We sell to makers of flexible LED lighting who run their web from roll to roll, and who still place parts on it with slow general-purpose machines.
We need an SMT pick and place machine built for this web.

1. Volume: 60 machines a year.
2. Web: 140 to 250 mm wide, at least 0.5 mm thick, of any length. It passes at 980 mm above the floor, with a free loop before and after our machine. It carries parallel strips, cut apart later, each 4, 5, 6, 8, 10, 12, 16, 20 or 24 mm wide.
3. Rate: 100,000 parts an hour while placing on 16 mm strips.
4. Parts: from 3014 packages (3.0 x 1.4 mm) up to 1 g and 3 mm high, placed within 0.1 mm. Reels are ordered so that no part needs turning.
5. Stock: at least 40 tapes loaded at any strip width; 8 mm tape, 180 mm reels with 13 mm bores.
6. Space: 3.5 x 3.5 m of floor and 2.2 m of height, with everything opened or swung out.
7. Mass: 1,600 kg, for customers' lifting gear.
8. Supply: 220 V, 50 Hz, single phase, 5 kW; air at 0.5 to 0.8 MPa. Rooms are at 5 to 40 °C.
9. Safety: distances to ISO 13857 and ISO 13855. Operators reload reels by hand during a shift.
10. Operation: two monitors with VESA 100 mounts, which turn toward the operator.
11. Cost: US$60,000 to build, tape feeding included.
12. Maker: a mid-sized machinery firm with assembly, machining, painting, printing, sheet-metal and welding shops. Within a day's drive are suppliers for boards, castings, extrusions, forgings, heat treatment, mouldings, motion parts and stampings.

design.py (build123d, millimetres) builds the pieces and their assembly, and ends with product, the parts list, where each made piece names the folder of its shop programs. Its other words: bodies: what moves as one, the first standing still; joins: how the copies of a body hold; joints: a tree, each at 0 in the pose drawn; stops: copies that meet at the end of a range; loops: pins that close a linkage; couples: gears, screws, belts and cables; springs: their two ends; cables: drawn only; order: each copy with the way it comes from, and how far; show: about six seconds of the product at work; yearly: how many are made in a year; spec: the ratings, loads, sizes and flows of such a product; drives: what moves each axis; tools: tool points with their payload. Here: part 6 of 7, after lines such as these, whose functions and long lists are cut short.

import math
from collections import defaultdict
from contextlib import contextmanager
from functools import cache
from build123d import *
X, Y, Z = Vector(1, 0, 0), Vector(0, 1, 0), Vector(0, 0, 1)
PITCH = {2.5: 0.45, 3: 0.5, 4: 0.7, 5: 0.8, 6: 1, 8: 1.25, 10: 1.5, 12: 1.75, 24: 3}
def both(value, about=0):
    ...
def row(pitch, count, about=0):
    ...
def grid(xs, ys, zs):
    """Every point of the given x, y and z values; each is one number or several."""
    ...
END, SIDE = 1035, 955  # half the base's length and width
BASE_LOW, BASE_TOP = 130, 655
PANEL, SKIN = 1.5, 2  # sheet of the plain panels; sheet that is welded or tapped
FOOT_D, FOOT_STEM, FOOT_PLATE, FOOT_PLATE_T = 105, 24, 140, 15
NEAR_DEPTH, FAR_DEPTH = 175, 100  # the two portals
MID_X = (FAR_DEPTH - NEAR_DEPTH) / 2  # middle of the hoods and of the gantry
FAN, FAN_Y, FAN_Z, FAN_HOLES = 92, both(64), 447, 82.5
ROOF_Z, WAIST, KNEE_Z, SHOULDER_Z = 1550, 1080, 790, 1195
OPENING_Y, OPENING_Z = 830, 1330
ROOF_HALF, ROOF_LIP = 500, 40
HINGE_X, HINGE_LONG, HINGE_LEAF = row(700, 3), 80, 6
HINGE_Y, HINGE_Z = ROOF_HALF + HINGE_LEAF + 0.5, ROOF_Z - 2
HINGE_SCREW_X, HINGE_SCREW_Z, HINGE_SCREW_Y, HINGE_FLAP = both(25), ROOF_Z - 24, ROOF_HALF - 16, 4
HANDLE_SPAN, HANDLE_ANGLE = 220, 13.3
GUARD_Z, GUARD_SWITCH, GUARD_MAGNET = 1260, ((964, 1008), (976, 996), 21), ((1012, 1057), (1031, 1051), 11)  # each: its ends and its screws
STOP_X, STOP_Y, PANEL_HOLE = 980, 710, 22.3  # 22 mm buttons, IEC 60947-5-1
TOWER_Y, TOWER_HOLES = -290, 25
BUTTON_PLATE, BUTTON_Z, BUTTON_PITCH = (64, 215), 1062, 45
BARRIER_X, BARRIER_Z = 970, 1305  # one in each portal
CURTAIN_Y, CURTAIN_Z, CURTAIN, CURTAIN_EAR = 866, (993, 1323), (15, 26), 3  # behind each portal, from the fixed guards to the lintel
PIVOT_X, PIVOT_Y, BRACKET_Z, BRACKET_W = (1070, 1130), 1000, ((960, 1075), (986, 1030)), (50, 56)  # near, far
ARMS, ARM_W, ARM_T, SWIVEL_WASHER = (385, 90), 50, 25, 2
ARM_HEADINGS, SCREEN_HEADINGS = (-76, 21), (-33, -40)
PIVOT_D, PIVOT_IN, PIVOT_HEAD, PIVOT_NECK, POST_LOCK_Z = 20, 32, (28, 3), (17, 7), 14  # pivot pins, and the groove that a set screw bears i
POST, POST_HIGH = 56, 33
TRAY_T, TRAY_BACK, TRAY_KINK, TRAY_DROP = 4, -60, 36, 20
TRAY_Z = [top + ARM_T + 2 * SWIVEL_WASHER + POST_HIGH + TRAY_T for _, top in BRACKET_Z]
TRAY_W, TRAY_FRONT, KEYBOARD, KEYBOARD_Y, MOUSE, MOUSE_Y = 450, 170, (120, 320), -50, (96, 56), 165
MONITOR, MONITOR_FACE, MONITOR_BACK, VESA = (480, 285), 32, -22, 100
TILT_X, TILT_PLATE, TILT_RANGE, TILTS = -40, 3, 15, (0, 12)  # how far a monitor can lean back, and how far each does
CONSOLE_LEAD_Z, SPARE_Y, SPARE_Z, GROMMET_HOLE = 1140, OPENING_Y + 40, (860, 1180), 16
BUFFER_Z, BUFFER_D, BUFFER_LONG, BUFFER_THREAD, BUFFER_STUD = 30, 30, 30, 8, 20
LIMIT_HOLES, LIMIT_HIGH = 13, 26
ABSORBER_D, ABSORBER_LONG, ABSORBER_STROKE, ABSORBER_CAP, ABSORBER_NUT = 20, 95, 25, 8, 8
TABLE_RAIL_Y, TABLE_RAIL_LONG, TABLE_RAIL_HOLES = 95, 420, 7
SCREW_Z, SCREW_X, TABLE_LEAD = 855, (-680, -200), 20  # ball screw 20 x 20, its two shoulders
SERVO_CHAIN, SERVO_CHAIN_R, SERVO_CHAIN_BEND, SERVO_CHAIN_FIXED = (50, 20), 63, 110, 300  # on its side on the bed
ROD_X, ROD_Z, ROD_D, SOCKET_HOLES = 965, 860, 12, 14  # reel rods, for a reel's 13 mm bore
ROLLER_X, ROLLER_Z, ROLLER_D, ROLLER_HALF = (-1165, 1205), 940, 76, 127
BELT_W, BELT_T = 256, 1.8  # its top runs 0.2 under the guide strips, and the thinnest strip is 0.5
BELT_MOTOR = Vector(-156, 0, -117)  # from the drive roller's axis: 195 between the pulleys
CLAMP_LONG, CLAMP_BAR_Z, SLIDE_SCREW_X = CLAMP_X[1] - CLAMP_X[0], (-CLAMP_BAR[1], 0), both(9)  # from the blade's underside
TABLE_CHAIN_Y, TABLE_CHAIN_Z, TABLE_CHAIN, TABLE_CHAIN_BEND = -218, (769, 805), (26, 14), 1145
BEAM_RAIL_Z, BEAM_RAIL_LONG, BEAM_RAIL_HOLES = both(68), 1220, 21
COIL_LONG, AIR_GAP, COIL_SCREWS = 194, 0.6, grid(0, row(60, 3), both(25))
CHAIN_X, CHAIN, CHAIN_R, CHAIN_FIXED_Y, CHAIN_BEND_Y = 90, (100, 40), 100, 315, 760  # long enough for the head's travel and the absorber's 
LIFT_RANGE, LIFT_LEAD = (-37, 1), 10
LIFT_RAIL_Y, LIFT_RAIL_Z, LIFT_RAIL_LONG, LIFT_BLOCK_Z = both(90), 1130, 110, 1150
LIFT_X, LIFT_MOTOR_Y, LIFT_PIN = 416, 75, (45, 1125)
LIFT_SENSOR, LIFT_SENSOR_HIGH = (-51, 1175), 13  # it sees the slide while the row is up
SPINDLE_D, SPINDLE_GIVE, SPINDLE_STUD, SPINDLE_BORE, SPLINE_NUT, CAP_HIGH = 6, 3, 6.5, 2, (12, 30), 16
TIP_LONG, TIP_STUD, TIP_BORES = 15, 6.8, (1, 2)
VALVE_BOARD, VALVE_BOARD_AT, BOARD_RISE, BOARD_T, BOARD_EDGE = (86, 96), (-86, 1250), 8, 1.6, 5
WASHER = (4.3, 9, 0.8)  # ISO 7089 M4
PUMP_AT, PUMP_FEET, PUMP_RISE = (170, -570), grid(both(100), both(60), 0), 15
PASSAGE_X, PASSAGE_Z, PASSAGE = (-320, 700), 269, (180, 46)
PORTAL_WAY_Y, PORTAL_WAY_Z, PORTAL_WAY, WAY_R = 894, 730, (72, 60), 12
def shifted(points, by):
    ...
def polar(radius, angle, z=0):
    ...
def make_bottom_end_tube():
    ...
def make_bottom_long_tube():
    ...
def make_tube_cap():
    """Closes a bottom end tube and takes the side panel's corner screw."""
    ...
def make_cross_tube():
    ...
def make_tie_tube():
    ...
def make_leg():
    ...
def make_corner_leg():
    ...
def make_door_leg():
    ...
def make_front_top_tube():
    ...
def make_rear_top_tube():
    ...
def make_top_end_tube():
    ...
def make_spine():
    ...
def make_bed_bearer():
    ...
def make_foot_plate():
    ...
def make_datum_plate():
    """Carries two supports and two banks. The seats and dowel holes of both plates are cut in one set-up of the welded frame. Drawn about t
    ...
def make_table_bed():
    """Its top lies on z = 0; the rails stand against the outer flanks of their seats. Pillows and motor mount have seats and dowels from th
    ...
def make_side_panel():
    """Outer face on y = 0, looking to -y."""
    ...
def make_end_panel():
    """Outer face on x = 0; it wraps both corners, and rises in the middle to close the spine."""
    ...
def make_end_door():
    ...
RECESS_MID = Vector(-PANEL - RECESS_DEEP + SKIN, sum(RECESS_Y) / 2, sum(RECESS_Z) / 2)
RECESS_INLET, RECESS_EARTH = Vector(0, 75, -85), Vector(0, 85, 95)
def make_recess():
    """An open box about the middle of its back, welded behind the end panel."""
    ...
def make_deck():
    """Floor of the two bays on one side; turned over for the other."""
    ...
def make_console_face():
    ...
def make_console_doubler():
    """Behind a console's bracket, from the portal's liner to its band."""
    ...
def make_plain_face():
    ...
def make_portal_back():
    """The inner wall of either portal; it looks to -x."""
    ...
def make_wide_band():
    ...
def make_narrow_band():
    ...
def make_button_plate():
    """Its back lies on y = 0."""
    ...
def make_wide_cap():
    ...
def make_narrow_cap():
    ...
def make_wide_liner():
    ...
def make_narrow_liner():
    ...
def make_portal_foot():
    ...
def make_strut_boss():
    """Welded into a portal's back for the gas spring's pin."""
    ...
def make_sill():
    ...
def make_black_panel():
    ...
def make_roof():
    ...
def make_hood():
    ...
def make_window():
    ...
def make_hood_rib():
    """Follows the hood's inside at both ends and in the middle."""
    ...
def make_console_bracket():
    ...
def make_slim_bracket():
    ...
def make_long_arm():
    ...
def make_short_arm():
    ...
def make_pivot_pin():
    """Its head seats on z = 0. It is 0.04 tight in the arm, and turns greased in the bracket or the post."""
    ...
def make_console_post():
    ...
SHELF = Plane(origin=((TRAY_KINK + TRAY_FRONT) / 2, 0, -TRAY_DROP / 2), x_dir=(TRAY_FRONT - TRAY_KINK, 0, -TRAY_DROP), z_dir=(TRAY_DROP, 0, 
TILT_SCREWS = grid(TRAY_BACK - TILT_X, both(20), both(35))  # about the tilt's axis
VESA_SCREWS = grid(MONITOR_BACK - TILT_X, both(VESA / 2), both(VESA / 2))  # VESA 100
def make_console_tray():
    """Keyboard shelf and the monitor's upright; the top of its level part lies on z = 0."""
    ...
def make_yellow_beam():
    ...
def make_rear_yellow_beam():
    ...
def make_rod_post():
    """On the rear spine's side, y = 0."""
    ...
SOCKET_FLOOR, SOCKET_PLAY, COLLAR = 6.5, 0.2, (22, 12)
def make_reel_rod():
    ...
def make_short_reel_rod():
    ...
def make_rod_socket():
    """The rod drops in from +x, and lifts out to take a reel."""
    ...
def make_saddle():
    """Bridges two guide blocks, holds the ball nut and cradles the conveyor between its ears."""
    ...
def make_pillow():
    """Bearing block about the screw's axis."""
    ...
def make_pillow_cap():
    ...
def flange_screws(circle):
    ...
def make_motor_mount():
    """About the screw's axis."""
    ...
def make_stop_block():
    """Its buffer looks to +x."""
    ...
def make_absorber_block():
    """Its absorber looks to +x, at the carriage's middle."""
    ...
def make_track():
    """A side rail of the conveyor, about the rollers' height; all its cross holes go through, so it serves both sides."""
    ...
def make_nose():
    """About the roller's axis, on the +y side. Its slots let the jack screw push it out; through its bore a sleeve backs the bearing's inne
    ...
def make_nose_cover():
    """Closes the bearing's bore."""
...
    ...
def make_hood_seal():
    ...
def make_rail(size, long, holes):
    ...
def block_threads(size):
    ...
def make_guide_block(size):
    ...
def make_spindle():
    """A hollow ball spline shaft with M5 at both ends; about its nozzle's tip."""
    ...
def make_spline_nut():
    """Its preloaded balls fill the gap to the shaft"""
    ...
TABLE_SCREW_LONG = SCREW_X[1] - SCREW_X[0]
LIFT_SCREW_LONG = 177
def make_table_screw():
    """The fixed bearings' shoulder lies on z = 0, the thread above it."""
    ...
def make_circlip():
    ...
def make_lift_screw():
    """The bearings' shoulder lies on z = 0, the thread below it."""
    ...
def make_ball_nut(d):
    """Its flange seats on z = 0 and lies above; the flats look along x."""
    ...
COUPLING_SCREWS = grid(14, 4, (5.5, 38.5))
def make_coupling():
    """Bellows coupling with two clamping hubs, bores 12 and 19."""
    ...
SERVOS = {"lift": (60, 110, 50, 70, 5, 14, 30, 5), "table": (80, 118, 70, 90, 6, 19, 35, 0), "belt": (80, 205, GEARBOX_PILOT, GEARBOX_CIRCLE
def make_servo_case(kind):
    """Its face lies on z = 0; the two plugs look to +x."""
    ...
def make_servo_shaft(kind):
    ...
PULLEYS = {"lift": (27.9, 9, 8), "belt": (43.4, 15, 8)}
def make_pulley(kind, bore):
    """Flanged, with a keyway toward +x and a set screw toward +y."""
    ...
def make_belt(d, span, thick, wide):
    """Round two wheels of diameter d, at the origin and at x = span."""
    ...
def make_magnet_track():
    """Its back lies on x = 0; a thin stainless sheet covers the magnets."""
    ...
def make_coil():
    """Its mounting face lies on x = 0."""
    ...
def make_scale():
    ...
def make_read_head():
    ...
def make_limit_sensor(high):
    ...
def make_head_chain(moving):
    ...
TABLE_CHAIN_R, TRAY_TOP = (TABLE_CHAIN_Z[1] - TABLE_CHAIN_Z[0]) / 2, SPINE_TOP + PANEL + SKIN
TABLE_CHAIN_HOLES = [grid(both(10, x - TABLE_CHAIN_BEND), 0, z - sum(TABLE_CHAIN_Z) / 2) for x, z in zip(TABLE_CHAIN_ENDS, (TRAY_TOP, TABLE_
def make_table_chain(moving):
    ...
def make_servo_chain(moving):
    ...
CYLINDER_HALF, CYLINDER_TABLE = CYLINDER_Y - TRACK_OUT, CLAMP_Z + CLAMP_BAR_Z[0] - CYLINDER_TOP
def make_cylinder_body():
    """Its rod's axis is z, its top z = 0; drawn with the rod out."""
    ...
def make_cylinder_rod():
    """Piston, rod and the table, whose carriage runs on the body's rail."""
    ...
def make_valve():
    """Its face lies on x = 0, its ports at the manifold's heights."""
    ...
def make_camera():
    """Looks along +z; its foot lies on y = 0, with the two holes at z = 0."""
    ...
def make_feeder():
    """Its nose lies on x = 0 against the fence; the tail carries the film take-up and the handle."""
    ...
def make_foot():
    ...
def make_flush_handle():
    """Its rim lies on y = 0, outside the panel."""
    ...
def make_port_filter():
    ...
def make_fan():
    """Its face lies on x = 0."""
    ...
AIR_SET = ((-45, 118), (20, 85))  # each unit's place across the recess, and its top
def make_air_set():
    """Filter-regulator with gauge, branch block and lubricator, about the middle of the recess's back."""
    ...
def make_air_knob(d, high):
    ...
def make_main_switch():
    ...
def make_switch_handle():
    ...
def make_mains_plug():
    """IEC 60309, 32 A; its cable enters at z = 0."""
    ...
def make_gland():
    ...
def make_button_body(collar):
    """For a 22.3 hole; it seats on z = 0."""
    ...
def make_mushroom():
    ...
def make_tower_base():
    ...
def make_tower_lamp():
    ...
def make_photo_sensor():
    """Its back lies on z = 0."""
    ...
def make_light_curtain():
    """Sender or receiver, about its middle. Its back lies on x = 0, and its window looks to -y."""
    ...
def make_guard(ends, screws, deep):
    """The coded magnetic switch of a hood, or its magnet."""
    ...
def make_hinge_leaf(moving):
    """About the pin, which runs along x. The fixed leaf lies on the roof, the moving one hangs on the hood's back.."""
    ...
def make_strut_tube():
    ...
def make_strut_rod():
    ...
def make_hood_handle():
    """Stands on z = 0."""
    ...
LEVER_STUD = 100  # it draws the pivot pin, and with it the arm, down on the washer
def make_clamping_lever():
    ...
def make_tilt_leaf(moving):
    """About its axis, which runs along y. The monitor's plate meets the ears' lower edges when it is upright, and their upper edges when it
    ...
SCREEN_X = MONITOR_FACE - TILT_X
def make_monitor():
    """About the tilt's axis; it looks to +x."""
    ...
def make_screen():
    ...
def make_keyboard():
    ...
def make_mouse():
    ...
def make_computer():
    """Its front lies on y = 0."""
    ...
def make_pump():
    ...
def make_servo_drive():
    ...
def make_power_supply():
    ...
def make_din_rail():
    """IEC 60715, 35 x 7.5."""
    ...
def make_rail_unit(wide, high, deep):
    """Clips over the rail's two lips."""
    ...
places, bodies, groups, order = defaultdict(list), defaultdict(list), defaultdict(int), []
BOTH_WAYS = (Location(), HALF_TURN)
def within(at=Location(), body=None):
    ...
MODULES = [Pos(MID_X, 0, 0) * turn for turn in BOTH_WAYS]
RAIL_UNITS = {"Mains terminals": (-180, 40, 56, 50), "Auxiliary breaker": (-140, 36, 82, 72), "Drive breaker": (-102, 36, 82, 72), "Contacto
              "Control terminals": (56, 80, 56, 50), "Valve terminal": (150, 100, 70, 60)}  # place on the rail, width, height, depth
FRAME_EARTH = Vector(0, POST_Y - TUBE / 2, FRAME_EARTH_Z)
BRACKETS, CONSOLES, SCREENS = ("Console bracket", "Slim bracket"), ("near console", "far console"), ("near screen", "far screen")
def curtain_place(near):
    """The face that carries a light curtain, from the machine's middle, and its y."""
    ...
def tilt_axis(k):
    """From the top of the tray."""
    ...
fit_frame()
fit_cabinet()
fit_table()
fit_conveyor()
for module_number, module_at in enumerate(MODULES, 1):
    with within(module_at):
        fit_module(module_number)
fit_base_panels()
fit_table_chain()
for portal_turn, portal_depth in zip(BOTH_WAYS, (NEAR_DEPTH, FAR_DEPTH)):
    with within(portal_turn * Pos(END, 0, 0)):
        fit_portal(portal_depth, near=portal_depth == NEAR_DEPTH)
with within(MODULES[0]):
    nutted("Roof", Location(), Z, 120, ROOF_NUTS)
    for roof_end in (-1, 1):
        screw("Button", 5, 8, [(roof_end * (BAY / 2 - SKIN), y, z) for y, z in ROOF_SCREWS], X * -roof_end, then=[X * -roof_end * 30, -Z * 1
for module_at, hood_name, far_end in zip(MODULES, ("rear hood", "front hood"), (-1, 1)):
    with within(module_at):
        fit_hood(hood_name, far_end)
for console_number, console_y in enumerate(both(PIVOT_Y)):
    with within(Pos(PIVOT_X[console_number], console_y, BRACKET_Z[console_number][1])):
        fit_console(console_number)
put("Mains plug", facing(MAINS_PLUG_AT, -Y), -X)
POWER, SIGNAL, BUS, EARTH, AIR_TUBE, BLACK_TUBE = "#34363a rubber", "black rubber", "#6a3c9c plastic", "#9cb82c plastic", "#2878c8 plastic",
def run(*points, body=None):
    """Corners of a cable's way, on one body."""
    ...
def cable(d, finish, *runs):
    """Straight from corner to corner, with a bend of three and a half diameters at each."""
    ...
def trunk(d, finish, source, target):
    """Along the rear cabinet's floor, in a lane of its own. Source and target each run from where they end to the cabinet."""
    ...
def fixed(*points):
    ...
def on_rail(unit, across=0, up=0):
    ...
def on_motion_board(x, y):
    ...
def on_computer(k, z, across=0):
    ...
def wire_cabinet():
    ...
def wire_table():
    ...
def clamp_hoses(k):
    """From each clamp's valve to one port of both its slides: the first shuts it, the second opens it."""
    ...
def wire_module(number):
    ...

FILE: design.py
def wire_portal(end, side):
    """From each fitting down the post, out of the portal's back and over the deck to a datum plate's window."""
    x, lanes = end * STOP_X, iter(range(6))

    def down_post(d, source, target):
        lane = next(lanes)
        y, z, u = side * (872 + 7 * lane), PORTAL_WAY_Z, MID_X + end * (250 + 8 * lane)
        last = target[-1][1]
        trunk(d, SIGNAL, source, target + fixed((last.X, y, last.Z), (last.X, y, z), (u + end * 60, y, z), (u, side * 760, z), (u, side * 525, z), (u, side * 525, 515)))

    down_post(5, on_rail("Safety relay", 4 * end, 6 * side), fixed((x, side * STOP_Y, ROOF_Z - 42), (x, side * STOP_Y, 1420)))
    down_post(4, on_rail("Safety relay", 12 * end, 6 * side), fixed((end * BARRIER_X, side * OPENING_Y, BARRIER_Z - 9)))
    back, (face, y), z = end * (END - (NEAR_DEPTH if end > 0 else FAR_DEPTH)), curtain_place(end > 0), CURTAIN_Z[0] + 15
    down_post(4, on_rail("Safety relay", 18 * end, 6 * side), fixed(*grid(end * (face - 8), (side * (y + CURTAIN[1] / 2), side * 925), z), (back + end * 45, side * 925, z)))
    if end > 0:
        k = int(side > 0)
        pivot, over_arm = Vector(PIVOT_X[k], side * PIVOT_Y), TRAY_Z[k] - POST_HIGH
        with within(Pos(pivot + polar(ARMS[k], ARM_HEADINGS[k], TRAY_Z[k])) * Rot(0, 0, SCREEN_HEADINGS[k]), CONSOLES[k]):
            with within(tilt_axis(k) * Rot(0, -TILTS[k], 0), SCREENS[k]):
                plug = run(*grid((MONITOR_BACK - TILT_X, -45), -side * 100, -40))
                hub = [run((SCREEN_X - 12, y, -MONITOR[1] / 2)) for y in (-140, 100)]
            plug += run((TRAY_BACK - 25, -side * 100, 30))
            for y, deep, socket, to in zip((KEYBOARD_Y, MOUSE_Y), (KEYBOARD[0], MOUSE[0]), hub, (-140, 100)):
                start = SHELF.from_local_coords((-deep / 2, y, 6))
                cable(3, SIGNAL, run(start, start - SHELF.x_dir * 9, (MONITOR_FACE, y - 30, 3), (MONITOR_FACE - 6, to + 5, 3), (MONITOR_FACE - 6, to, 14)), socket)
        tied = [] if k else run(*[pivot + polar(reach, ARM_HEADINGS[k], over_arm) for reach in (ARMS[k] / 2, 40)], body=f"{CONSOLES[k]} arm")
        down_post(6, on_computer(k, 180), plug + tied + fixed(*grid((END + 30, x - 20), pivot.Y, CONSOLE_LEAD_Z)))
        if side < 0:
            down_post(6, on_motion_board(-42, 6), fixed((x, TOWER_Y, ROOF_Z + 25), (x, TOWER_Y, 1400)))
    else:
        inner = -END + FAR_DEPTH
        down_post(4, on_rail("Safety relay", 0, 18 * side), fixed((inner + 7, side * GUARD_SWITCH[0][0], GUARD_Z), (inner + 7, side * 940, GUARD_Z), (inner + 7, side * 940, 1120), (inner - 30, side * 940, 1120)))
        tails = [Vector(-END + FAR_DEPTH / 2, side * (WAIST + SKIN - 42), z) for z in row(BUTTON_PITCH, 4, BUTTON_Z)]
        down_post(4, on_rail("Safety relay", -16, 18 * side), fixed(tails[-1]))  # reset
        for a, b in zip(tails, tails[1:-1]):
            cable(3, SIGNAL, fixed(a + Z * 4, a + Z * 4 - Y * (20 * side), b - Z * 4 - Y * (20 * side), b - Z * 4))
        down_post(6, on_motion_board(56 + 2 * side, -42), fixed(tails[0] - Z * 4))


wire_cabinet()
wire_table()
clamp_hoses(0)
for module_number, module_at in enumerate(MODULES, 1):
    with within(module_at):
        wire_module(module_number)
for portal_end in (-1, 1):
    for portal_side in (-1, 1):
        wire_portal(portal_end, portal_side)
trunk(4, SIGNAL, on_motion_board(68, 20), on_computer(1, 105))  # service port
trunk(4, EARTH, on_rail("Mains terminals", -14, 2), fixed(FRAME_EARTH - Y * 2.8))
for panel_turn in BOTH_WAYS:
    with within(panel_turn * Pos(END, 0, 0) * Pos(RECESS_MID + RECESS_EARTH)):
        trunk(4, EARTH, on_rail("Mains terminals", -14, -4), run(X * -12, X * -70))
clamp_hoses(1)


# ======== What each piece is

def made(material, finish, *names, **more):
    return {name: {"folder": name.lower().replace(" ", "_"), "material": material, "finish": finish, **more} for name in names}


def bought(name, material, finish, grams, *threads, **more):
    return {"bought": name, "material": material, "finish": finish, "grams": grams, **({"threads": [t for listed in threads for t in listed]} if threads else {}), **more}


def thread(male, d, points, way, deep, pitch=None):
    """Threads that start at the points and run against way."""
    return [{"male": male, "d": d, "pitch": pitch or PITCH[d], "from": list(Vector(p)), "to": list(Vector(p) - way * deep)} for p in points]


def tapped(*args):
    return thread(False, *args)


def stud(*args):
    return thread(True, *args)


def standard(name):
    """A screw, nut or deep groove bearing's ring by its standard."""
    kind, _, size = name.rpartition(" ")
    if name.startswith("Bearing 6"):
        return {"bought": f"BEARING {name.split()[1]}"}
    norm = {"Cap screw": "ISO4762", "Button screw": "ISO7380", "Countersunk screw": "ISO10642", "Set screw": "ISO4026", "Nut": "ISO4032", "Clinch nut": "CLINCH"}.get(kind)
    return norm and size[-1].isdigit() and {"bought": f"{norm} {size}", **({"finish": "blackened steel"} if size == "M24" else {})}


def guide_unit(piece, size, long, grams):
    name = f"profile rail and carriage {'20, standard' if size == 20 else 'miniature 15, long'}, {long} long, {17.8 if size == 20 else 6.37} kN"
    holes = tapped(5 if size == 20 else 3, block_threads(size), Z, 6 if size == 20 else 4.5)
    return {f"{piece} rail": bought(name, "bearing steel", "ground steel", grams), f"{piece} block": bought(name, "bearing steel", "ground steel", 300 if size == 20 else 92, holes)}


def bearing_unit(number, inner, outer):
    name = "angular contact ball bearing {}, {} x {} x {}, sealed, matched for pairs".format(number, *BEARINGS[number])
    return {f"Bearing {number} {ring} ring": bought(name, "bearing steel", "ground steel", grams) for ring, grams in (("inner", inner), ("outer", outer))}


def servo_unit(kind, name, case, shaft):
    circle, d = SERVOS[kind][3:5]
    return {f"{kind.title()} servo": bought(name, "aluminium", "black paint", case, tapped(d, flange_screws(circle), Z, 12)), f"{kind.title()} servo shaft": bought(name, "steel", "bright steel", shaft)}


def pulley_unit(kind, bore, name, grams):
    return {f"{kind.title()} pulley {bore}": bought(f"timing pulley {name}, bore {bore}", "aluminium", "aluminium", grams, tapped(4, [(0, bore / 2 + 6, PULLEYS[kind][2] / 2)], Y, 6))}


GREY, WHITE, BLACK, FRAME = "#6f6f75 paint", "#d6d6cf paint", "#1b201e paint", "#26282b paint"
STEEL, SHEET, ALUMINIUM, STAINLESS = "mild steel S235", "steel DC01", "aluminium 6061-T6", "stainless steel 304"
TABLE_SCREW, LIFT_SCREW = "ball screw and nut 20 x 20, thread 480 long, 11.1 kN", "ball screw and nut 16 x 10, thread 177 long, 10.8 kN"
LINEAR_MOTOR, CYLINDER = "iron-core linear servo motor 220 V, 315 N, 675 N peak, 4.5 A", "air slide table on a ball guide, cylinder 20 x 10, double-acting, 9 N m"
SPLINE, ABSORBER = "hollow ball spline 6, preloaded, 57 long, ends M5, nut 12 x 30", "hydraulic shock absorber M20 x 1.5, stroke 25, 40 J, with cap"
GAS_SPRING, HINGE, TOWER_LIGHT = "hood gas spring, narrow eyes, stroke 150, 365 long, 300 N", "machine hinge 80 long, one leaf tapped M5", "signal tower 24 V 3 W, three LED tiers, folding foot"
STOP_BUTTON, AIR, ISOLATOR = "mushroom stop button for a 22.3 hole, latching, two break contacts, 24 V", "air service unit G3/8: filter, regulator with gauge, branch block with check valve, lubricator, 10 bar", "enclosed main switch 2-pole 32 A 250 V, with two glands"
WIDE_CHAIN, TALL_CHAIN, SLIM_CHAIN = (f"energy chain {wide} x {high}, R {radius:g}, with end brackets" for (wide, high), radius in ((CHAIN, CHAIN_R), (SERVO_CHAIN, SERVO_CHAIN_R), (TABLE_CHAIN, TABLE_CHAIN_R)))
MONITOR_NAME, TILT_HINGE, GLAND = "monitor 20.7 inch, 12 V 18 W, VESA 100", "torque hinge 6 N m for a monitor, VESA 100, tilts 15 degrees", "cable gland M20 with lock nut"

pieces = {
    **made(STEEL, FRAME, "Bottom end tube", "Bottom long tube", "Cross tube", "Tie tube", "Foot plate", "Corner leg", "Door leg", "Leg", "Spine", "Front top tube", "Rear top tube", "Top end tube",
           "Tube cap", "Datum plate", "Bed bearer", "Table bed", "Rod post"),
    **made(STEEL, "#e0ac12 paint", "Yellow beam", "Rear yellow beam"),
    **made(SHEET, GREY, "Side panel", "End panel", "End door", "Recess"),
    **made(SHEET, WHITE, "Console face", "Plain face", "Portal back", "Wide band", "Narrow band", "Wide cap", "Narrow cap", "Wide liner", "Narrow liner", "Sill"),
    **made(STEEL, WHITE, "Portal foot", "Strut boss", "Console doubler", "Console tray"),
    **made(SHEET, BLACK, "Deck", "Black panel", "Roof", "Hood", "Button plate", "Table chain arm", "Table chain tray"), **made(STEEL, BLACK, "Hood rib"),
    **made("acrylic", "clear", "Window"),
    **made("PC", "clear", "Bay guard"), **made(SHEET, WHITE, "Entry guard"), **made(STEEL, FRAME, "Bed guard", "Guard cleat"),
    **made("galvanised steel DX51D", "zinc steel", "Front floor", "Rear floor", "Backplate"),
    **made("cast iron", "#d8d2b8 paint", "Beam"), **made(STEEL, "#d8d2b8 paint", "Support foot", "Support post", "Support web"), **made(SHEET, "#d8d2b8 paint", "Chain trough"),
    **made(ALUMINIUM, "aluminium", "Saddle", "Pillow", "Pillow cap", "Motor mount", "Stop block", "Track", "Nose", "Crossbar", "Slider bed", "Bank", "Fence", "Holder", "Guard bar", "Tie block", "Camera arm", "Chain arm",
           "Carriage", "Top plate", "Lift housing", "Slide", "Nut seat", "Manifold", "Long arm", "Short arm", "Console post", "Bank stand", "Absorber block", "Clamp bar"),
    **made(ALUMINIUM, "black anodised aluminium", "Near cheek", "Far cheek", "Motor hanger", "Jack block", "Rod socket"), **made(ALUMINIUM, "#5c5d62 paint", *BRACKETS),
    **made(STAINLESS, "stainless steel", "Guide strip", "Sensor guide strip", "Sensor bracket", "Clamp blade", "Clamp strap", "Edge guide", "Apron", "Nozzle spring"), **made(SHEET, "#5c5a52 paint", "Nose cover"),
    **made("steel C45", "zinc steel", "Roller drum"), **made("steel C45", "chrome", "Reel rod", "Short reel rod"), **made("steel C45", "blackened steel", "Idler stub", "Drive stub", "Pivot pin"),
    **made("stainless steel 303", "stainless steel", "Spindle nose", threads=tapped(5, [(0, 0, COLLAR_TOP)], Z, COLLAR_TOP - TIP_LONG - 0.8)),
    **made("stainless steel 420", "stainless steel", "Nozzle tip", threads=stud(5, [(0, 0, TIP_LONG + TIP_STUD)], Z, TIP_STUD - 1.6)),
    **made(ALUMINIUM, "aluminium", "Spindle cap", threads=tapped(5, [(0, 0, HOLDER_TOP)], -Z, CAP_HIGH)),
    **made("PA12", "black plastic", "Belt guard", "Lift guard"),
    **made("FR4", "green", "Motion board", "Valve board", "Backplane"),
    **{name: standard(name) for name in places if standard(name)},
    "Earth stud": {"bought": "STUD M5x12"}, "Washer M4": {"bought": "ISO7089 M4"},
    **{f"Dowel 8x{long}": bought(f"hardened dowel pin 8 m6 x {long}, steel, ISO 8734", "hardened steel, 60 HRC", "ground steel", grams) for long, grams in ((16, 6.3), (24, 9.5), (40, 15.8))},
    **bearing_unit(7001, 8, 15), **bearing_unit(7002, 11, 20),
    **guide_unit("Table", 20, TABLE_RAIL_LONG, 930), **guide_unit("Beam", 20, BEAM_RAIL_LONG, 2700), **guide_unit("Lift", 15, LIFT_RAIL_LONG, 115),
    **servo_unit("lift", "AC servo motor 220 V 200 W, 0.64 N m, 1.6 A, with encoder, 24 V brake and tapped flange", 1235, 65),
    **servo_unit("table", "AC servo motor 220 V 750 W, 2.4 N m, 4.2 A, with encoder and tapped flange", 2270, 130),
    **servo_unit("belt", "AC servo motor 220 V 750 W, 2.4 N m, 4.2 A, with encoder and planetary gearbox 5:1", 4405, 95),
    **pulley_unit("lift", 10, "HTD 3M, 30 teeth, 9 mm belt", 28), **pulley_unit("lift", 14, "HTD 3M, 30 teeth, 9 mm belt", 26), **pulley_unit("belt", 16, "HTD 5M, 28 teeth, 15 mm belt", 80),
    "Lift timing belt": bought("timing belt round-tooth 3 mm, 9 wide, endless, 240 long, 80 teeth", "rubber", "black rubber", 5, flexible=True),
    "Roller timing belt": bought("timing belt round-tooth 5 mm, 15 wide, endless, 530 long, 106 teeth", "rubber", "black rubber", 30, flexible=True),
    "Conveyor belt": bought("antistatic conveyor belt 256 x 1.8, endless by a finger splice, 4970 long", "rubber", "#2c6e48 rubber", 2700, flexible=True),
    "Table ball screw": bought(TABLE_SCREW, "bearing steel", "bright steel", 1180, stud(20, [(0, 0, TABLE_SCREW_LONG)], Z, TABLE_SCREW_LONG, TABLE_LEAD), stud(15, [(0, 0, -17)], Z, 13, 1)),
    "Table ball nut": bought(TABLE_SCREW, "bearing steel", "grey steel", 382, tapped(20, [(0, 0, 10)], Z, 47, TABLE_LEAD)),
    "Lift ball screw": bought(LIFT_SCREW, "bearing steel", "bright steel", 290, stud(16, ZERO, Z, LIFT_SCREW_LONG, LIFT_LEAD), stud(12, [(0, 0, 27)], Z, 12, 1)),
    "Lift ball nut": bought(LIFT_SCREW, "bearing steel", "grey steel", 220, tapped(16, [(0, 0, 10)], Z, 57, LIFT_LEAD)),
    "Lock nut M15": bought("shaft lock nut M15 x 1", "steel", "blackened steel", 14, tapped(15, ZERO, -Z, 7, 1)),
    "Lock nut M12": bought("shaft lock nut M12 x 1", "steel", "blackened steel", 11, tapped(12, ZERO, -Z, 7, 1)),
    "Circlip": bought("external circlip DIN 471 15 x 1", "spring steel", "blackened steel", 0.7, flexible=True),
    "Coupling": bought("bellows coupling with clamping hubs, bores 12 and 19, 10 N m", "aluminium", "aluminium", 110, tapped(4, shifted(COUPLING_SCREWS, Y * -4.6), Y, 13)),
    "Key": bought("parallel key DIN 6885 A 5 x 5 x 20", "steel C45", "bright steel", 3.7),
    "Magnet track": bought(LINEAR_MOTOR, "steel", "stainless steel", 5200),
    "Motor coil": bought(LINEAR_MOTOR, "steel", "black plastic", 2000, tapped(5, COIL_SCREWS, X, 9)),
    "Scale": bought("self-adhesive optical tape scale, 20 um pitch, 960 long", "stainless steel", "gold", 22),
    "Read head": bought("optical encoder read head 5 V 0.5 W, 1 um", "zinc", "black paint", 30, tapped(3, shifted(READ_HEAD_SCREWS, Z * -READ_HEAD_SCREWS[0].Z), X, 8)),
    "Limit sensor": bought("inductive limit sensor 24 V 0.3 W, 4 mm on all metals", "PBT", "#d8781e plastic", 15),
    "Lift sensor": bought("flat inductive home sensor 24 V 0.3 W, 4 mm on all metals", "PBT", "#d8781e plastic", 10),
    "Absorber": bought(ABSORBER, "steel", "blackened steel", 170, stud(ABSORBER_D, ZERO, Z, ABSORBER_LONG, 1.5)), "Absorber rod": bought(ABSORBER, "steel", "chrome", 20),
    "Absorber nut": bought("lock nut M20 x 1.5, 26 across flats", "steel", "blackened steel", 16, tapped(ABSORBER_D, ZERO, -Z, ABSORBER_NUT, 1.5)),
    "Spindle": bought(SPLINE, "hardened steel, 60 HRC", "ground steel", 10, stud(5, [(0, 0, HOLDER_TOP + SPINDLE_STUD)], Z, SPINDLE_STUD), stud(5, [(0, 0, COLLAR_TOP - SPINDLE_STUD)], -Z, SPINDLE_STUD)),
    "Spline nut": bought(SPLINE, "hardened steel, 60 HRC", "ground steel", 16),
    "Buffer": bought("rubber buffer 30 x 30, 70 Shore A, stud M8", "rubber", "black rubber", 42, stud(BUFFER_THREAD, ZERO, Z, BUFFER_STUD)),
    "Head chain": bought(WIDE_CHAIN, "PA6", "black plastic", 520), "Head chain run": bought(WIDE_CHAIN, "PA6", "black plastic", 290),
    "Servo chain": bought(TALL_CHAIN, "PA6", "black plastic", 170), "Servo chain run": bought(TALL_CHAIN, "PA6", "black plastic", 130),
    "Table chain": bought(SLIM_CHAIN, "PA6", "#4c4b46 plastic", 85, tapped(4, TABLE_CHAIN_HOLES[0], -Z, 6)),
    "Table chain run": bought(SLIM_CHAIN, "PA6", "#4c4b46 plastic", 50, tapped(4, TABLE_CHAIN_HOLES[1], Z, 6.5)),
    "Clamp cylinder": bought(CYLINDER, "aluminium", "aluminium", 130),
    "Clamp cylinder rod": bought(CYLINDER, "stainless steel", "stainless steel", 90, tapped(4, grid(SLIDE_SCREW_X, 0, CYLINDER_TABLE), Z, 6)),
    "Valve": bought("vacuum solenoid valve 3/2 with filter and pressure sensor, 24 V 1 W", "PBT", "#e6e2d6 plastic", 20),
    "Nozzle fitting": bought("miniature push-in fitting, M5 to 4 mm tube, for vacuum", "brass", "nickel", 4, stud(5, ZERO, Z, 4)),
    "Gallery fitting": bought("push-in pneumatic fitting M12, 8 mm tube, straight, 10 bar", "brass", "nickel", 18, stud(GALLERY_THREAD, ZERO, Z, 9)),
    "Gallery plug": bought("screw plug M12 with seal", "brass", "nickel", 12, stud(GALLERY_THREAD, ZERO, Z, 9)),
    "O-ring": bought("O-ring 5 x 1 NBR", "rubber NBR", "black rubber", 0.02),
    "Camera": bought("industrial camera with lens and ring light, 24 V 4 W", "aluminium", "black paint", 140),
    "Feeder": bought("electric tape feeder 8 and 12 mm, two motors, 24 V 6 W, with latch", "aluminium", "aluminium", 1100),
    "Standoff": bought("hexagon standoff M3 x 8, male and female", "brass", "brass", 1.6, stud(3, ZERO, Z, 5), tapped(3, [(0, 0, BOARD_RISE)], Z, 6)),
    "Levelling foot": bought("levelling foot M24 x 65, base 105, 2500 kg", "cast iron", "#1e2622 paint", 2300, stud(FOOT_STEM, [(0, 0, BASE_LOW + 25)], Z, FOOT_PLATE_T + 49)),
    "Flush handle": bought("flush lifting handle 135 x 98", "stainless steel", "stainless steel", 220),
    "Port filter": bought("air filter 125 x 220 x 8, a mat behind steel mesh in a self-adhesive frame", "steel", "grey steel", 90),
    "Fan": bought("axial fan 92 x 92 x 25, 24 V 3 W, with M4 inserts", "PBT", "black plastic", 95, tapped(4, grid(0, both(FAN_HOLES / 2), both(FAN_HOLES / 2)), X, 10)),
    "Air set": bought(AIR, "aluminium", "#ddd5c0 paint", 760, tapped(10, [(48, y, 56) for y, _ in AIR_SET], Z, 12)),
    "Regulator knob": bought(AIR, "PA6", "black plastic", 30, stud(10, ZERO, Z, 10)), "Lubricator dome": bought(AIR, "PA6", "black plastic", 10, stud(10, ZERO, Z, 10)),
    "Main switch": bought(ISOLATOR, "PC", "#e8c820 plastic", 380), "Main switch handle": bought(ISOLATOR, "PC", "red plastic", 25),
    "Mains plug": bought("mains plug IEC 60309, 230 V 32 A, 2P + E", "PA6", "#2858b8 plastic", 260),
    "Gland": bought(GLAND, "PA6", "black plastic", 10, stud(20, ZERO, Z, 10, 1.5)), "Gland nut": bought(GLAND, "PA6", "black plastic", 2, tapped(20, ZERO, -Z, 5, 1.5)),
    "Stop button": bought(STOP_BUTTON, "PA6", "#c8c8c8 plastic", 42, stud(22, ZERO, Z, 14, 1.5)), "Stop mushroom": bought(STOP_BUTTON, "PA6", "#c02428 plastic", 14),
    "Push button": bought("flush push button 22 mm, 1 NO, 24 V", "PA6", "#4a4f4c plastic", 30, stud(22, ZERO, Z, 14, 1.5)),
    "Button nut": bought("panel nut M22 x 1.5", "PA6", "grey plastic", 2, tapped(22, ZERO, -Z, 6, 1.5)),
    "Tower base": bought(TOWER_LIGHT, "ABS", "#e2dfd8 plastic", 220),
    **{f"Tower {colour} lamp": bought(TOWER_LIGHT, "PC", f"{shade} plastic", 40) for colour, shade in (("green", "#14a060"), ("amber", "#e8a428"), ("red", "#e04858"))},
    "Strip sensor": bought("photoelectric sensor 24 V 0.7 W", "PBT", "#bdbdb8 plastic", 20), "Light barrier": bought("safety light barrier, single beam, 24 V 0.7 W", "PBT", "#98202a plastic", 20),
    "Light curtain": bought("slim safety light curtain, type 4, 14 mm resolution, 320 high, floating blanking, 24 V 3 W, sender or receiver", "aluminium", "black paint", 190),
    "Hood switch": bought("coded magnetic guard switch 24 V, 2 NC, 8 mm", "PBT", "#e8c820 plastic", 35), "Hood magnet": bought("coded magnet for a guard", "PBT", "#e8c820 plastic", 30),
    "Tube plug": bought("ribbed end plug for box tube 80 x 40 x 4", "PE", "#8c8e90 plastic", 18),
    "Reel collar": bought("set collar 12 x 22 x 12, tapped M4", "steel", "zinc steel", 24, tapped(4, [(COLLAR[0] / 2, 0, 0)], X, (COLLAR[0] - ROD_D) / 2)),
    "Thumb screw": bought("knurled thumb screw M4 x 12", "steel", "zinc steel", 4.5, stud(4, ZERO, Z, 12)),
    "Grommet": bought("rubber grommet for a 16 mm hole, 16 x 7, 2 mm panel", "rubber", "black rubber", 2, flexible=True),
    "Blind grommet": bought("rubber blanking grommet for a 16 mm hole, 2 mm panel", "rubber", "black rubber", 1, flexible=True),
    "Passage edging": bought("rubber grommet strip for 2 mm sheet, 430 long", "rubber", "black rubber", 14, flexible=True),
    "Portal edging": bought("rubber grommet strip for 2 mm sheet, 245 long", "rubber", "black rubber", 8, flexible=True),
    "Hood seal": bought("self-adhesive rubber strip 12 x 3, 1770 long", "rubber EPDM", "black rubber", 70),
    "Hinge fixed leaf": bought(HINGE, "steel", "blackened steel", 110),
    "Hinge moving leaf": bought(HINGE, "steel", "blackened steel", 115, tapped(5, grid(HINGE_SCREW_X, HINGE_Y - ROOF_HALF, HINGE_SCREW_Z - HINGE_Z), Y, HINGE_LEAF)),
    "Gas spring tube": bought(GAS_SPRING, STEEL, "black paint", 95), "Gas spring rod": bought(GAS_SPRING, "steel C35", "chrome", 50),
    "Shoulder screw": bought("shoulder screw 6 x 8, M5", "steel", "blackened steel", 5, stud(5, ZERO, Z, 7)),
    "Hood handle": bought("bridge handle 220, tapped M6", "PA6", "black plastic", 130, tapped(6, grid(both(HANDLE_SPAN / 2), 0, 0), -Z, 14)),
    "Swivel washer": bought("bronze thrust washer 20.2 x 30 x 2", "bronze", "bronze", 6.8),
    "Clamping lever": bought("clamping lever 63, stud M10 x 100", "zinc", "black paint", 150, stud(10, ZERO, Z, LEVER_STUD)),
    "Tilt bracket": bought(TILT_HINGE, "steel", "black paint", 360, tapped(4, TILT_SCREWS, -X, 5)), "Tilt plate": bought(TILT_HINGE, "steel", "black paint", 480),
    "Monitor": bought(MONITOR_NAME, "ABS", "black plastic", 2000, tapped(4, VESA_SCREWS, -X, 10)), "Screen": bought(MONITOR_NAME, "LCD panel", "#14b4e6 plastic", 540),
    "Keyboard": bought("USB keyboard, 5 V 0.5 W", "ABS", "#55555a plastic", 430), "Mouse": bought("USB mouse, 5 V 0.5 W", "ABS", "black plastic", 80),
    "Computer": bought("industrial computer 220 V 150 W with four-channel CAN card", "steel", "#6a6c6c paint", 5500),
    "Vacuum pump": bought("oil-free vacuum pump 220 V 550 W, 120 l/min", "aluminium", "aluminium", 9000),
    "Pump mount": bought("rubber buffer mount 20 x 15 M5, stud and tapped hole", "rubber", "black rubber", 14, stud(5, ZERO, Z, 8), tapped(5, [(0, 0, PUMP_RISE)], Z, 7)),
    "Servo drive": bought("servo drive 220 V, 5.5 A, 16.5 A peak, CAN, quick stop, safe torque off, brake output", "aluminium", "#3a3d42 plastic", 1200),
    "Power supply": bought("enclosed power supply 24 V 600 W, 25 A", "aluminium", "aluminium", 950),
    "Mounting rail": bought("mounting rail 35 x 7.5, 440 long", "steel", "zinc steel", 115),
    "Mains terminals": bought("rail terminal blocks L, N, PE, 32 A, with clip", "PA6", "#4a8a3c plastic", 90),
    **{f"{load} breaker": bought(f"circuit breaker 2-pole C{amperes}, 230 V, with rail clip", "PA6", "white plastic", 230) for load, amperes in (("Auxiliary", 10), ("Drive", 20))},
    "Contactor": bought("contactor 3-pole 25 A with mirror contact, coil 24 V, with rail clip", "PA6", "grey plastic", 380),
    "Safety relay": bought("safety relay 24 V, two channels, monitored reset, instant and 0.3 s delayed outputs, with rail clip", "PA6", "#e8c820 plastic", 330),
    "Valve terminal": bought("two pneumatic solenoid valves 5/2 with exhaust throttles, two 3/2 and a dump valve, 24 V 1 W, and a regulator, on an air distributor with two inlets and rail clip", "aluminium", "aluminium", 620),
    "Control terminals": bought("rail terminal blocks 24 V, fused, 10 A, with clip", "PA6", "#9aa0a6 plastic", 150),
}

if __name__ == "__main__":
    assembly = Compound(children=[
        *[at * make_bottom_end_tube() for at in places["Bottom end tube"]],  # Bottom end tube
        *[at * make_tube_cap() for at in places["Tube cap"]],  # Tube cap
        *[at * make_bottom_long_tube() for at in places["Bottom long tube"]],  # Bottom long tube
        *[at * make_cross_tube() for at in places["Cross tube"]],  # Cross tube
        *[at * make_tie_tube() for at in places["Tie tube"]],  # Tie tube
        *[at * make_foot_plate() for at in places["Foot plate"]],  # Foot plate
        *[at * make_corner_leg() for at in places["Corner leg"]],  # Corner leg
        *[at * make_door_leg() for at in places["Door leg"]],  # Door leg
        *[at * make_leg() for at in places["Leg"]],  # Leg

        *[at * make_spine() for at in places["Spine"]],  # Spine
        *[at * make_front_top_tube() for at in places["Front top tube"]],  # Front top tube
        *[at * make_rear_top_tube() for at in places["Rear top tube"]],  # Rear top tube
        *[at * make_top_end_tube() for at in places["Top end tube"]],  # Top end tube
        *[at * make_datum_plate() for at in places["Datum plate"]],  # Datum plate
        *[at * make_bed_bearer() for at in places["Bed bearer"]],  # Bed bearer
        *[at * make_table_bed() for at in places["Table bed"]],  # Table bed
        *[at * make_foot() for at in places["Levelling foot"]],  # Levelling foot
        *[at * make_front_floor() for at in places["Front floor"]],  # Front floor
        *[at * make_rear_floor() for at in places["Rear floor"]],  # Rear floor
        *[at * make_computer() for at in places["Computer"]],  # Computer
        *[at * make_pump_mount() for at in places["Pump mount"]],  # Pump mount
        *[at * make_pump() for at in places["Vacuum pump"]],  # Vacuum pump
        *[at * make_backplate() for at in places["Backplate"]],  # Backplate
        *[at * make_clinch_stud(5, 12) for at in places["Earth stud"]],  # Earth stud
        *[at * make_edging(PASSAGE) for at in places["Passage edging"]],  # Passage edging
        *[at * make_servo_drive() for at in places["Servo drive"]],  # Servo drive
        *[at * make_power_supply() for at in places["Power supply"]],  # Power supply
        *[at * make_din_rail() for at in places["Mounting rail"]],  # Mounting rail
        *[at * make_rail_unit(*RAIL_UNITS["Valve terminal"][1:]) for at in places["Valve terminal"]],  # Valve terminal
        *[at * make_rail_unit(*RAIL_UNITS["Control terminals"][1:]) for at in places["Control terminals"]],  # Control terminals
        *[at * make_rail_unit(*RAIL_UNITS["Safety relay"][1:]) for at in places["Safety relay"]],  # Safety relay
        *[at * make_rail_unit(*RAIL_UNITS["Contactor"][1:]) for at in places["Contactor"]],  # Contactor
        *[at * make_rail_unit(*RAIL_UNITS["Drive breaker"][1:]) for at in places["Drive breaker"]],  # Drive breaker
        *[at * make_rail_unit(*RAIL_UNITS["Auxiliary breaker"][1:]) for at in places["Auxiliary breaker"]],  # Auxiliary breaker
        *[at * make_rail_unit(*RAIL_UNITS["Mains terminals"][1:]) for at in places["Mains terminals"]],  # Mains terminals
        *[at * make_standoff() for at in places["Standoff"]],  # Standoff
        *[at * make_motion_board() for at in places["Motion board"]],  # Motion board
        *[at * make_rail(20, TABLE_RAIL_LONG, TABLE_RAIL_HOLES) for at in places["Table rail"]],  # Table rail
        *[at * make_guide_block(20) for at in places["Table block"]],  # Table block
        *[at * make_stop_block() for at in places["Stop block"]],  # Stop block
        *[at * make_buffer() for at in places["Buffer"]],  # Buffer
        *[at * make_limit_sensor(LIMIT_HIGH) for at in places["Limit sensor"]],  # Limit sensor
        *[at * make_table_screw() for at in places["Table ball screw"]],  # Table ball screw
        *[at * make_ball_nut(20) for at in places["Table ball nut"]],  # Table ball nut
        *[at * make_saddle() for at in places["Saddle"]],  # Saddle
        *[at * make_pillow() for at in places["Pillow"]],  # Pillow
        *[at * make_bearing_ring(7002, False) for at in places["Bearing 7002 outer ring"]],  # Bearing 7002 outer ring
        *[at * make_bearing_ring(7002, True) for at in places["Bearing 7002 inner ring"]],  # Bearing 7002 inner ring
        *[at * make_circlip() for at in places["Circlip"]],  # Circlip
        *[at * make_lock_nut(15) for at in places["Lock nut M15"]],  # Lock nut M15
        *[at * make_pillow_cap() for at in places["Pillow cap"]],  # Pillow cap
        *[at * make_coupling() for at in places["Coupling"]],  # Coupling
        *[at * make_motor_mount() for at in places["Motor mount"]],  # Motor mount
        *[at * make_servo_case("table") for at in places["Table servo"]],  # Table servo
        *[at * make_servo_shaft("table") for at in places["Table servo shaft"]],  # Table servo shaft
        *[at * make_servo_chain(False) for at in places["Servo chain"]],  # Servo chain
        *[at * make_servo_chain(True) for at in places["Servo chain run"]],  # Servo chain run
        *[at * make_yellow_beam() for at in places["Yellow beam"]],  # Yellow beam
        *[at * make_rear_yellow_beam() for at in places["Rear yellow beam"]],  # Rear yellow beam
        *[at * make_tube_plug() for at in places["Tube plug"]],  # Tube plug
        *[at * make_rod_post() for at in places["Rod post"]],  # Rod post
        *[at * make_track() for at in places["Track"]],  # Track
        *[at * make_crossbar() for at in places["Crossbar"]],  # Crossbar
        *[at * make_slider_bed() for at in places["Slider bed"]],  # Slider bed
        *[at * make_nose() for at in places["Nose"]],  # Nose
        *[at * make_jack_block() for at in places["Jack block"]],  # Jack block
        *[at * make_roller_drum() for at in places["Roller drum"]],  # Roller drum
        *[at * make_idler_stub() for at in places["Idler stub"]],  # Idler stub
        *[at * make_nose_cover() for at in places["Nose cover"]],  # Nose cover
        *[at * make_drive_stub() for at in places["Drive stub"]],  # Drive stub
        *[at * make_belt(ROLLER_D, ROLLER_X[1] - ROLLER_X[0], BELT_T, BELT_W) for at in places["Conveyor belt"]],  # Conveyor belt
        *[at * make_table_chain_arm() for at in places["Table chain arm"]],  # Table chain arm
        *[at * make_guide_strip() for at in places["Guide strip"]],  # Guide strip
        *[at * make_sensor_guide_strip() for at in places["Sensor guide strip"]],  # Sensor guide strip
        *[at * make_sensor_bracket() for at in places["Sensor bracket"]],  # Sensor bracket
        *[at * make_photo_sensor() for at in places["Strip sensor"]],  # Strip sensor
        *[at * make_motor_hanger() for at in places["Motor hanger"]],  # Motor hanger
        *[at * make_servo_case("belt") for at in places["Belt servo"]],  # Belt servo
        *[at * make_servo_shaft("belt") for at in places["Belt servo shaft"]],  # Belt servo shaft
        *[at * make_key() for at in places["Key"]],  # Key
        *[at * make_pulley("belt", 16) for at in places["Belt pulley 16"]],  # Belt pulley 16
        *[at * make_belt(PULLEYS["belt"][0], BELT_MOTOR.length, 1.7, PULLEYS["belt"][1]) for at in places["Roller timing belt"]],  # Roller timing belt
        *[at * make_belt_guard() for at in places["Belt guard"]],  # Belt guard
        *[at * make_cylinder_body() for at in places["Clamp cylinder"]],  # Clamp cylinder
        *[at * make_cylinder_rod() for at in places["Clamp cylinder rod"]],  # Clamp cylinder rod
        *[at * make_clamp_bar() for at in places["Clamp bar"]],  # Clamp bar
        *[at * make_clamp_blade() for at in places["Clamp blade"]],  # Clamp blade
        *[at * make_clamp_strap() for at in places["Clamp strap"]],  # Clamp strap
        *[at * make_edge_guide() for at in places["Edge guide"]],  # Edge guide
        *[at * make_bank_stand() for at in places["Bank stand"]],  # Bank stand
        *[at * make_bank() for at in places["Bank"]],  # Bank
        *[at * make_fence() for at in places["Fence"]],  # Fence
        *[at * make_backplane() for at in places["Backplane"]],  # Backplane
        *[at * make_apron() for at in places["Apron"]],  # Apron
        *[at * make_camera() for at in places["Camera"]],  # Camera
        *[at * make_feeder() for at in places["Feeder"]],  # Feeder
        *[at * make_support_foot() for at in places["Support foot"]],  # Support foot
        *[at * make_support_post() for at in places["Support post"]],  # Support post
        *[at * make_support_web() for at in places["Support web"]],  # Support web
        *[at * make_beam() for at in places["Beam"]],  # Beam
        *[at * make_dowel(8, 16) for at in places["Dowel 8x16"]],  # Dowel 8x16
        *[at * make_dowel(8, 24) for at in places["Dowel 8x24"]],  # Dowel 8x24
        *[at * make_chain_trough() for at in places["Chain trough"]],  # Chain trough
        *[at * make_rail(20, BEAM_RAIL_LONG, BEAM_RAIL_HOLES) for at in places["Beam rail"]],  # Beam rail
        *[at * make_guide_block(20) for at in places["Beam block"]],  # Beam block
        *[at * make_magnet_track() for at in places["Magnet track"]],  # Magnet track
        *[at * make_scale() for at in places["Scale"]],  # Scale
        *[at * make_carriage() for at in places["Carriage"]],  # Carriage
        *[at * make_coil() for at in places["Motor coil"]],  # Motor coil
        *[at * make_read_head() for at in places["Read head"]],  # Read head
        *[at * make_dowel(8, 40) for at in places["Dowel 8x40"]],  # Dowel 8x40
        *[at * make_absorber_block() for at in places["Absorber block"]],  # Absorber block
        *[at * make_absorber() for at in places["Absorber"]],  # Absorber
        *[at * make_absorber_rod() for at in places["Absorber rod"]],  # Absorber rod
        *[at * make_absorber_nut() for at in places["Absorber nut"]],  # Absorber nut
        *[at * make_limit_sensor(LIFT_SENSOR_HIGH) for at in places["Lift sensor"]],  # Lift sensor
        *[at * make_valve_board() for at in places["Valve board"]],  # Valve board
        *[at * make_rail(15, LIFT_RAIL_LONG, 3) for at in places["Lift rail"]],  # Lift rail
        *[at * make_guide_block(15) for at in places["Lift block"]],  # Lift block
        *[at * make_slide() for at in places["Slide"]],  # Slide
        *[at * make_holder() for at in places["Holder"]],  # Holder
        *[at * make_nozzle_spring() for at in places["Nozzle spring"]],  # Nozzle spring
        *[at * make_spindle() for at in places["Spindle"]],  # Spindle
        *[at * make_spline_nut() for at in places["Spline nut"]],  # Spline nut
        *[at * make_spindle_nose() for at in places["Spindle nose"]],  # Spindle nose
        *[at * make_spindle_cap() for at in places["Spindle cap"]],  # Spindle cap
        *[at * make_fitting(5, 4) for at in places["Nozzle fitting"]],  # Nozzle fitting
        *[at * make_o_ring() for at in places["O-ring"]],  # O-ring
        *[at * make_nozzle_tip() for at in places["Nozzle tip"]],  # Nozzle tip
        *[at * make_lift_screw() for at in places["Lift ball screw"]],  # Lift ball screw
        *[at * make_ball_nut(16) for at in places["Lift ball nut"]],  # Lift ball nut
        *[at * make_nut_seat() for at in places["Nut seat"]],  # Nut seat
        *[at * make_lift_housing() for at in places["Lift housing"]],  # Lift housing
        *[at * make_bearing_ring(7001, False) for at in places["Bearing 7001 outer ring"]],  # Bearing 7001 outer ring
        *[at * make_bearing_ring(7001, True) for at in places["Bearing 7001 inner ring"]],  # Bearing 7001 inner ring
        *[at * make_lock_nut(12) for at in places["Lock nut M12"]],  # Lock nut M12
        *[at * make_top_plate() for at in places["Top plate"]],  # Top plate
        *[at * make_servo_case("lift") for at in places["Lift servo"]],  # Lift servo
        *[at * make_servo_shaft("lift") for at in places["Lift servo shaft"]],  # Lift servo shaft
        *[at * make_pulley("lift", 14) for at in places["Lift pulley 14"]],  # Lift pulley 14
        *[at * make_pulley("lift", 10) for at in places["Lift pulley 10"]],  # Lift pulley 10
        *[at * make_belt(PULLEYS["lift"][0], LIFT_MOTOR_Y, 1.2, PULLEYS["lift"][1]) for at in places["Lift timing belt"]],  # Lift timing belt
        *[at * make_lift_guard() for at in places["Lift guard"]],  # Lift guard
        *[at * make_manifold() for at in places["Manifold"]],  # Manifold
        *[at * make_valve() for at in places["Valve"]],  # Valve
        *[at * make_gallery_plug() for at in places["Gallery plug"]],  # Gallery plug
        *[at * make_fitting(GALLERY_THREAD, 8) for at in places["Gallery fitting"]],  # Gallery fitting
        *[at * make_near_cheek() for at in places["Near cheek"]],  # Near cheek
        *[at * make_far_cheek() for at in places["Far cheek"]],  # Far cheek
        *[at * make_guard_bar() for at in places["Guard bar"]],  # Guard bar
        *[at * make_tie_block() for at in places["Tie block"]],  # Tie block
        *[at * make_camera_arm() for at in places["Camera arm"]],  # Camera arm
        *[at * make_chain_arm() for at in places["Chain arm"]],  # Chain arm
        *[at * make_head_chain(False) for at in places["Head chain"]],  # Head chain
        *[at * make_head_chain(True) for at in places["Head chain run"]],  # Head chain run
        *[at * make_deck() for at in places["Deck"]],  # Deck
        *[at * make_end_panel() for at in places["End panel"]],  # End panel
        *[at * make_recess() for at in places["Recess"]],  # Recess
        *[at * make_air_set() for at in places["Air set"]],  # Air set
        *[at * make_air_knob(40, AIR_SET[0][1] - 56) for at in places["Regulator knob"]],  # Regulator knob
        *[at * make_air_knob(22, AIR_SET[1][1] - 56) for at in places["Lubricator dome"]],  # Lubricator dome
        *[at * make_gland() for at in places["Gland"]],  # Gland
        *[at * make_ring(20, 27, 5) for at in places["Gland nut"]],  # Gland nut
        *[at * make_end_door() for at in places["End door"]],  # End door
        *[at * make_fan() for at in places["Fan"]],  # Fan
        *[at * make_side_panel() for at in places["Side panel"]],  # Side panel
        *[at * make_flush_handle() for at in places["Flush handle"]],  # Flush handle
        *[at * make_main_switch() for at in places["Main switch"]],  # Main switch
        *[at * make_switch_handle() for at in places["Main switch handle"]],  # Main switch handle
        *[at * make_port_filter() for at in places["Port filter"]],  # Port filter
        *[at * make_table_chain_tray() for at in places["Table chain tray"]],  # Table chain tray
        *[at * make_table_chain(False) for at in places["Table chain"]],  # Table chain
        *[at * make_table_chain(True) for at in places["Table chain run"]],  # Table chain run
        *[at * make_console_face() for at in places["Console face"]],  # Console face
        *[at * make_wide_band() for at in places["Wide band"]],  # Wide band
        *[at * make_wide_cap() for at in places["Wide cap"]],  # Wide cap
        *[at * make_wide_liner() for at in places["Wide liner"]],  # Wide liner
        *[at * make_console_doubler() for at in places["Console doubler"]],  # Console doubler
        *[at * make_portal_foot() for at in places["Portal foot"]],  # Portal foot
        *[at * make_portal_back() for at in places["Portal back"]],  # Portal back
        *[at * make_strut_boss() for at in places["Strut boss"]],  # Strut boss
        *[at * make_edging(PORTAL_WAY) for at in places["Portal edging"]],  # Portal edging
        *[at * make_button_body(11) for at in places["Stop button"]],  # Stop button
        *[at * make_mushroom() for at in places["Stop mushroom"]],  # Stop mushroom
        *[at * make_ring(22, 29, 6) for at in places["Button nut"]],  # Button nut
        *[at * make_grommet(False) for at in places["Grommet"]],  # Grommet
        *[at * make_grommet(True) for at in places["Blind grommet"]],  # Blind grommet
        *[at * make_tower_base() for at in places["Tower base"]],  # Tower base
        *[at * make_tower_lamp() for at in places["Tower green lamp"]],  # Tower green lamp
        *[at * make_tower_lamp() for at in places["Tower amber lamp"]],  # Tower amber lamp
        *[at * make_tower_lamp() for at in places["Tower red lamp"]],  # Tower red lamp
        *[at * make_photo_sensor() for at in places["Light barrier"]],  # Light barrier
        *[at * make_light_curtain() for at in places["Light curtain"]],  # Light curtain
        *[at * make_bay_guard() for at in places["Bay guard"]],  # Bay guard
        *[at * make_entry_guard() for at in places["Entry guard"]],  # Entry guard
        *[at * make_bed_guard() for at in places["Bed guard"]],  # Bed guard
        *[at * make_guard_cleat() for at in places["Guard cleat"]],  # Guard cleat
        *[at * make_ring(*WASHER) for at in places["Washer M4"]],  # Washer M4
        *[at * make_console_bracket() for at in places["Console bracket"]],  # Console bracket
        *[at * make_slim_bracket() for at in places["Slim bracket"]],  # Slim bracket
        *[at * make_rod_socket() for at in places["Rod socket"]],  # Rod socket
        *[at * make_reel_rod() for at in places["Reel rod"]],  # Reel rod
        *[at * make_short_reel_rod() for at in places["Short reel rod"]],  # Short reel rod
        *[at * make_reel_collar() for at in places["Reel collar"]],  # Reel collar
        *[at * make_thumb_screw() for at in places["Thumb screw"]],  # Thumb screw
        *[at * make_plain_face() for at in places["Plain face"]],  # Plain face
        *[at * make_narrow_band() for at in places["Narrow band"]],  # Narrow band
        *[at * make_narrow_cap() for at in places["Narrow cap"]],  # Narrow cap
        *[at * make_narrow_liner() for at in places["Narrow liner"]],  # Narrow liner
        *[at * make_button_plate() for at in places["Button plate"]],  # Button plate
        *[at * make_button_body(5) for at in places["Push button"]],  # Push button
        *[at * make_guard(*GUARD_SWITCH) for at in places["Hood switch"]],  # Hood switch
        *[at * make_roof() for at in places["Roof"]],  # Roof
        *[at * make_sill() for at in places["Sill"]],  # Sill
        *[at * make_black_panel() for at in places["Black panel"]],  # Black panel
        *[at * make_hood_seal() for at in places["Hood seal"]],  # Hood seal
        *[at * make_hood() for at in places["Hood"]],  # Hood
        *[at * make_hood_rib() for at in places["Hood rib"]],  # Hood rib
        *[at * make_window() for at in places["Window"]],  # Window
        *[at * make_guard(*GUARD_MAGNET) for at in places["Hood magnet"]],  # Hood magnet
        *[at * make_hood_handle() for at in places["Hood handle"]],  # Hood handle
        *[at * make_hinge_leaf(True) for at in places["Hinge moving leaf"]],  # Hinge moving leaf
        *[at * make_hinge_leaf(False) for at in places["Hinge fixed leaf"]],  # Hinge fixed leaf
        *[at * make_strut_tube() for at in places["Gas spring tube"]],  # Gas spring tube
        *[at * make_strut_rod() for at in places["Gas spring rod"]],  # Gas spring rod
        *[at * make_shoulder_screw() for at in places["Shoulder screw"]],  # Shoulder screw
        *[at * make_ring(PIVOT_D + 0.2, 30, SWIVEL_WASHER) for at in places["Swivel washer"]],  # Swivel washer
        *[at * make_long_arm() for at in places["Long arm"]],  # Long arm
        *[at * make_pivot_pin() for at in places["Pivot pin"]],  # Pivot pin
        *[at * make_clamping_lever() for at in places["Clamping lever"]],  # Clamping lever
        *[at * make_console_post() for at in places["Console post"]],  # Console post
        *[at * make_console_tray() for at in places["Console tray"]],  # Console tray
        *[at * make_monitor() for at in places["Monitor"]],  # Monitor
        *[at * make_screen() for at in places["Screen"]],  # Screen
        *[at * make_tilt_leaf(True) for at in places["Tilt plate"]],  # Tilt plate
        *[at * make_tilt_leaf(False) for at in places["Tilt bracket"]],  # Tilt bracket
        *[at * make_keyboard() for at in places["Keyboard"]],  # Keyboard
        *[at * make_mouse() for at in places["Mouse"]],  # Mouse
        *[at * make_short_arm() for at in places["Short arm"]],  # Short arm
        *[at * make_mains_plug() for at in places["Mains plug"]],  # Mains plug
        *[at * make_nut(24) for at in places["Nut M24"]],  # Nut M24
        *[at * make_button_screw(5, 10) for at in places["Button screw M5x10"]],  # Button screw M5x10
        *[at * make_clinch_nut(4) for at in places["Clinch nut M4"]],  # Clinch nut M4
        *[at * make_clinch_nut(5) for at in places["Clinch nut M5"]],  # Clinch nut M5
        *[at * make_button_screw(4, 8) for at in places["Button screw M4x8"]],  # Button screw M4x8
        *[at * make_cap_screw(5, 10) for at in places["Cap screw M5x10"]],  # Cap screw M5x10
        *[at * make_clinch_nut(3) for at in places["Clinch nut M3"]],  # Clinch nut M3
        *[at * make_nut(5) for at in places["Nut M5"]],  # Nut M5
        *[at * make_button_screw(4, 6) for at in places["Button screw M4x6"]],  # Button screw M4x6
        *[at * make_button_screw(3, 6) for at in places["Button screw M3x6"]],  # Button screw M3x6
        *[at * make_button_screw(5, 8) for at in places["Button screw M5x8"]],  # Button screw M5x8
        *[at * make_cap_screw(5, 20) for at in places["Cap screw M5x20"]],  # Cap screw M5x20
        *[at * make_cap_screw(6, 50) for at in places["Cap screw M6x50"]],  # Cap screw M6x50
        *[at * make_cap_screw(3, 10) for at in places["Cap screw M3x10"]],  # Cap screw M3x10
        *[at * make_bearing_ring(6002, False) for at in places["Bearing 6002 outer ring"]],  # Bearing 6002 outer ring
        *[at * make_bearing_ring(6002, True) for at in places["Bearing 6002 inner ring"]],  # Bearing 6002 inner ring
        *[at * make_cap_screw(4, 12) for at in places["Cap screw M4x12"]],  # Cap screw M4x12
        *[at * make_cap_screw(6, 60) for at in places["Cap screw M6x60"]],  # Cap screw M6x60
        *[at * make_cap_screw(5, 30) for at in places["Cap screw M5x30"]],  # Cap screw M5x30
        *[at * make_cap_screw(6, 16) for at in places["Cap screw M6x16"]],  # Cap screw M6x16
        *[at * make_cap_screw(6, 30) for at in places["Cap screw M6x30"]],  # Cap screw M6x30
        *[at * make_cap_screw(8, 16) for at in places["Cap screw M8x16"]],  # Cap screw M8x16
        *[at * make_countersunk_screw(5, 16) for at in places["Countersunk screw M5x16"]],  # Countersunk screw M5x16
        *[at * make_bearing_ring(6003, False) for at in places["Bearing 6003 outer ring"]],  # Bearing 6003 outer ring
        *[at * make_bearing_ring(6003, True) for at in places["Bearing 6003 inner ring"]],  # Bearing 6003 inner ring
        *[at * make_cap_screw(6, 25) for at in places["Cap screw M6x25"]],  # Cap screw M6x25
        *[at * make_cap_screw(5, 25) for at in places["Cap screw M5x25"]],  # Cap screw M5x25
        *[at * make_set_screw(6, 40) for at in places["Set screw M6x40"]],  # Set screw M6x40
        *[at * make_nut(6) for at in places["Nut M6"]],  # Nut M6
        *[at * make_button_screw(4, 10) for at in places["Button screw M4x10"]],  # Button screw M4x10
        *[at * make_button_screw(4, 16) for at in places["Button screw M4x16"]],  # Button screw M4x16
        *[at * make_cap_screw(3, 14) for at in places["Cap screw M3x14"]],  # Cap screw M3x14
        *[at * make_countersunk_screw(6, 16) for at in places["Countersunk screw M6x16"]],  # Countersunk screw M6x16
        *[at * make_button_screw(6, 20) for at in places["Button screw M6x20"]],  # Button screw M6x20
        *[at * make_set_screw(4, 5) for at in places["Set screw M4x5"]],  # Set screw M4x5
        *[at * make_countersunk_screw(4, 25) for at in places["Countersunk screw M4x25"]],  # Countersunk screw M4x25
        *[at * make_cap_screw(8, 30) for at in places["Cap screw M8x30"]],  # Cap screw M8x30
        *[at * make_cap_screw(10, 35) for at in places["Cap screw M10x35"]],  # Cap screw M10x35
        *[at * make_button_screw(5, 16) for at in places["Button screw M5x16"]],  # Button screw M5x16
        *[at * make_cap_screw(10, 45) for at in places["Cap screw M10x45"]],  # Cap screw M10x45
        *[at * make_cap_screw(5, 16) for at in places["Cap screw M5x16"]],  # Cap screw M5x16
        *[at * make_cap_screw(3, 16) for at in places["Cap screw M3x16"]],  # Cap screw M3x16
        *[at * make_cap_screw(5, 14) for at in places["Cap screw M5x14"]],  # Cap screw M5x14
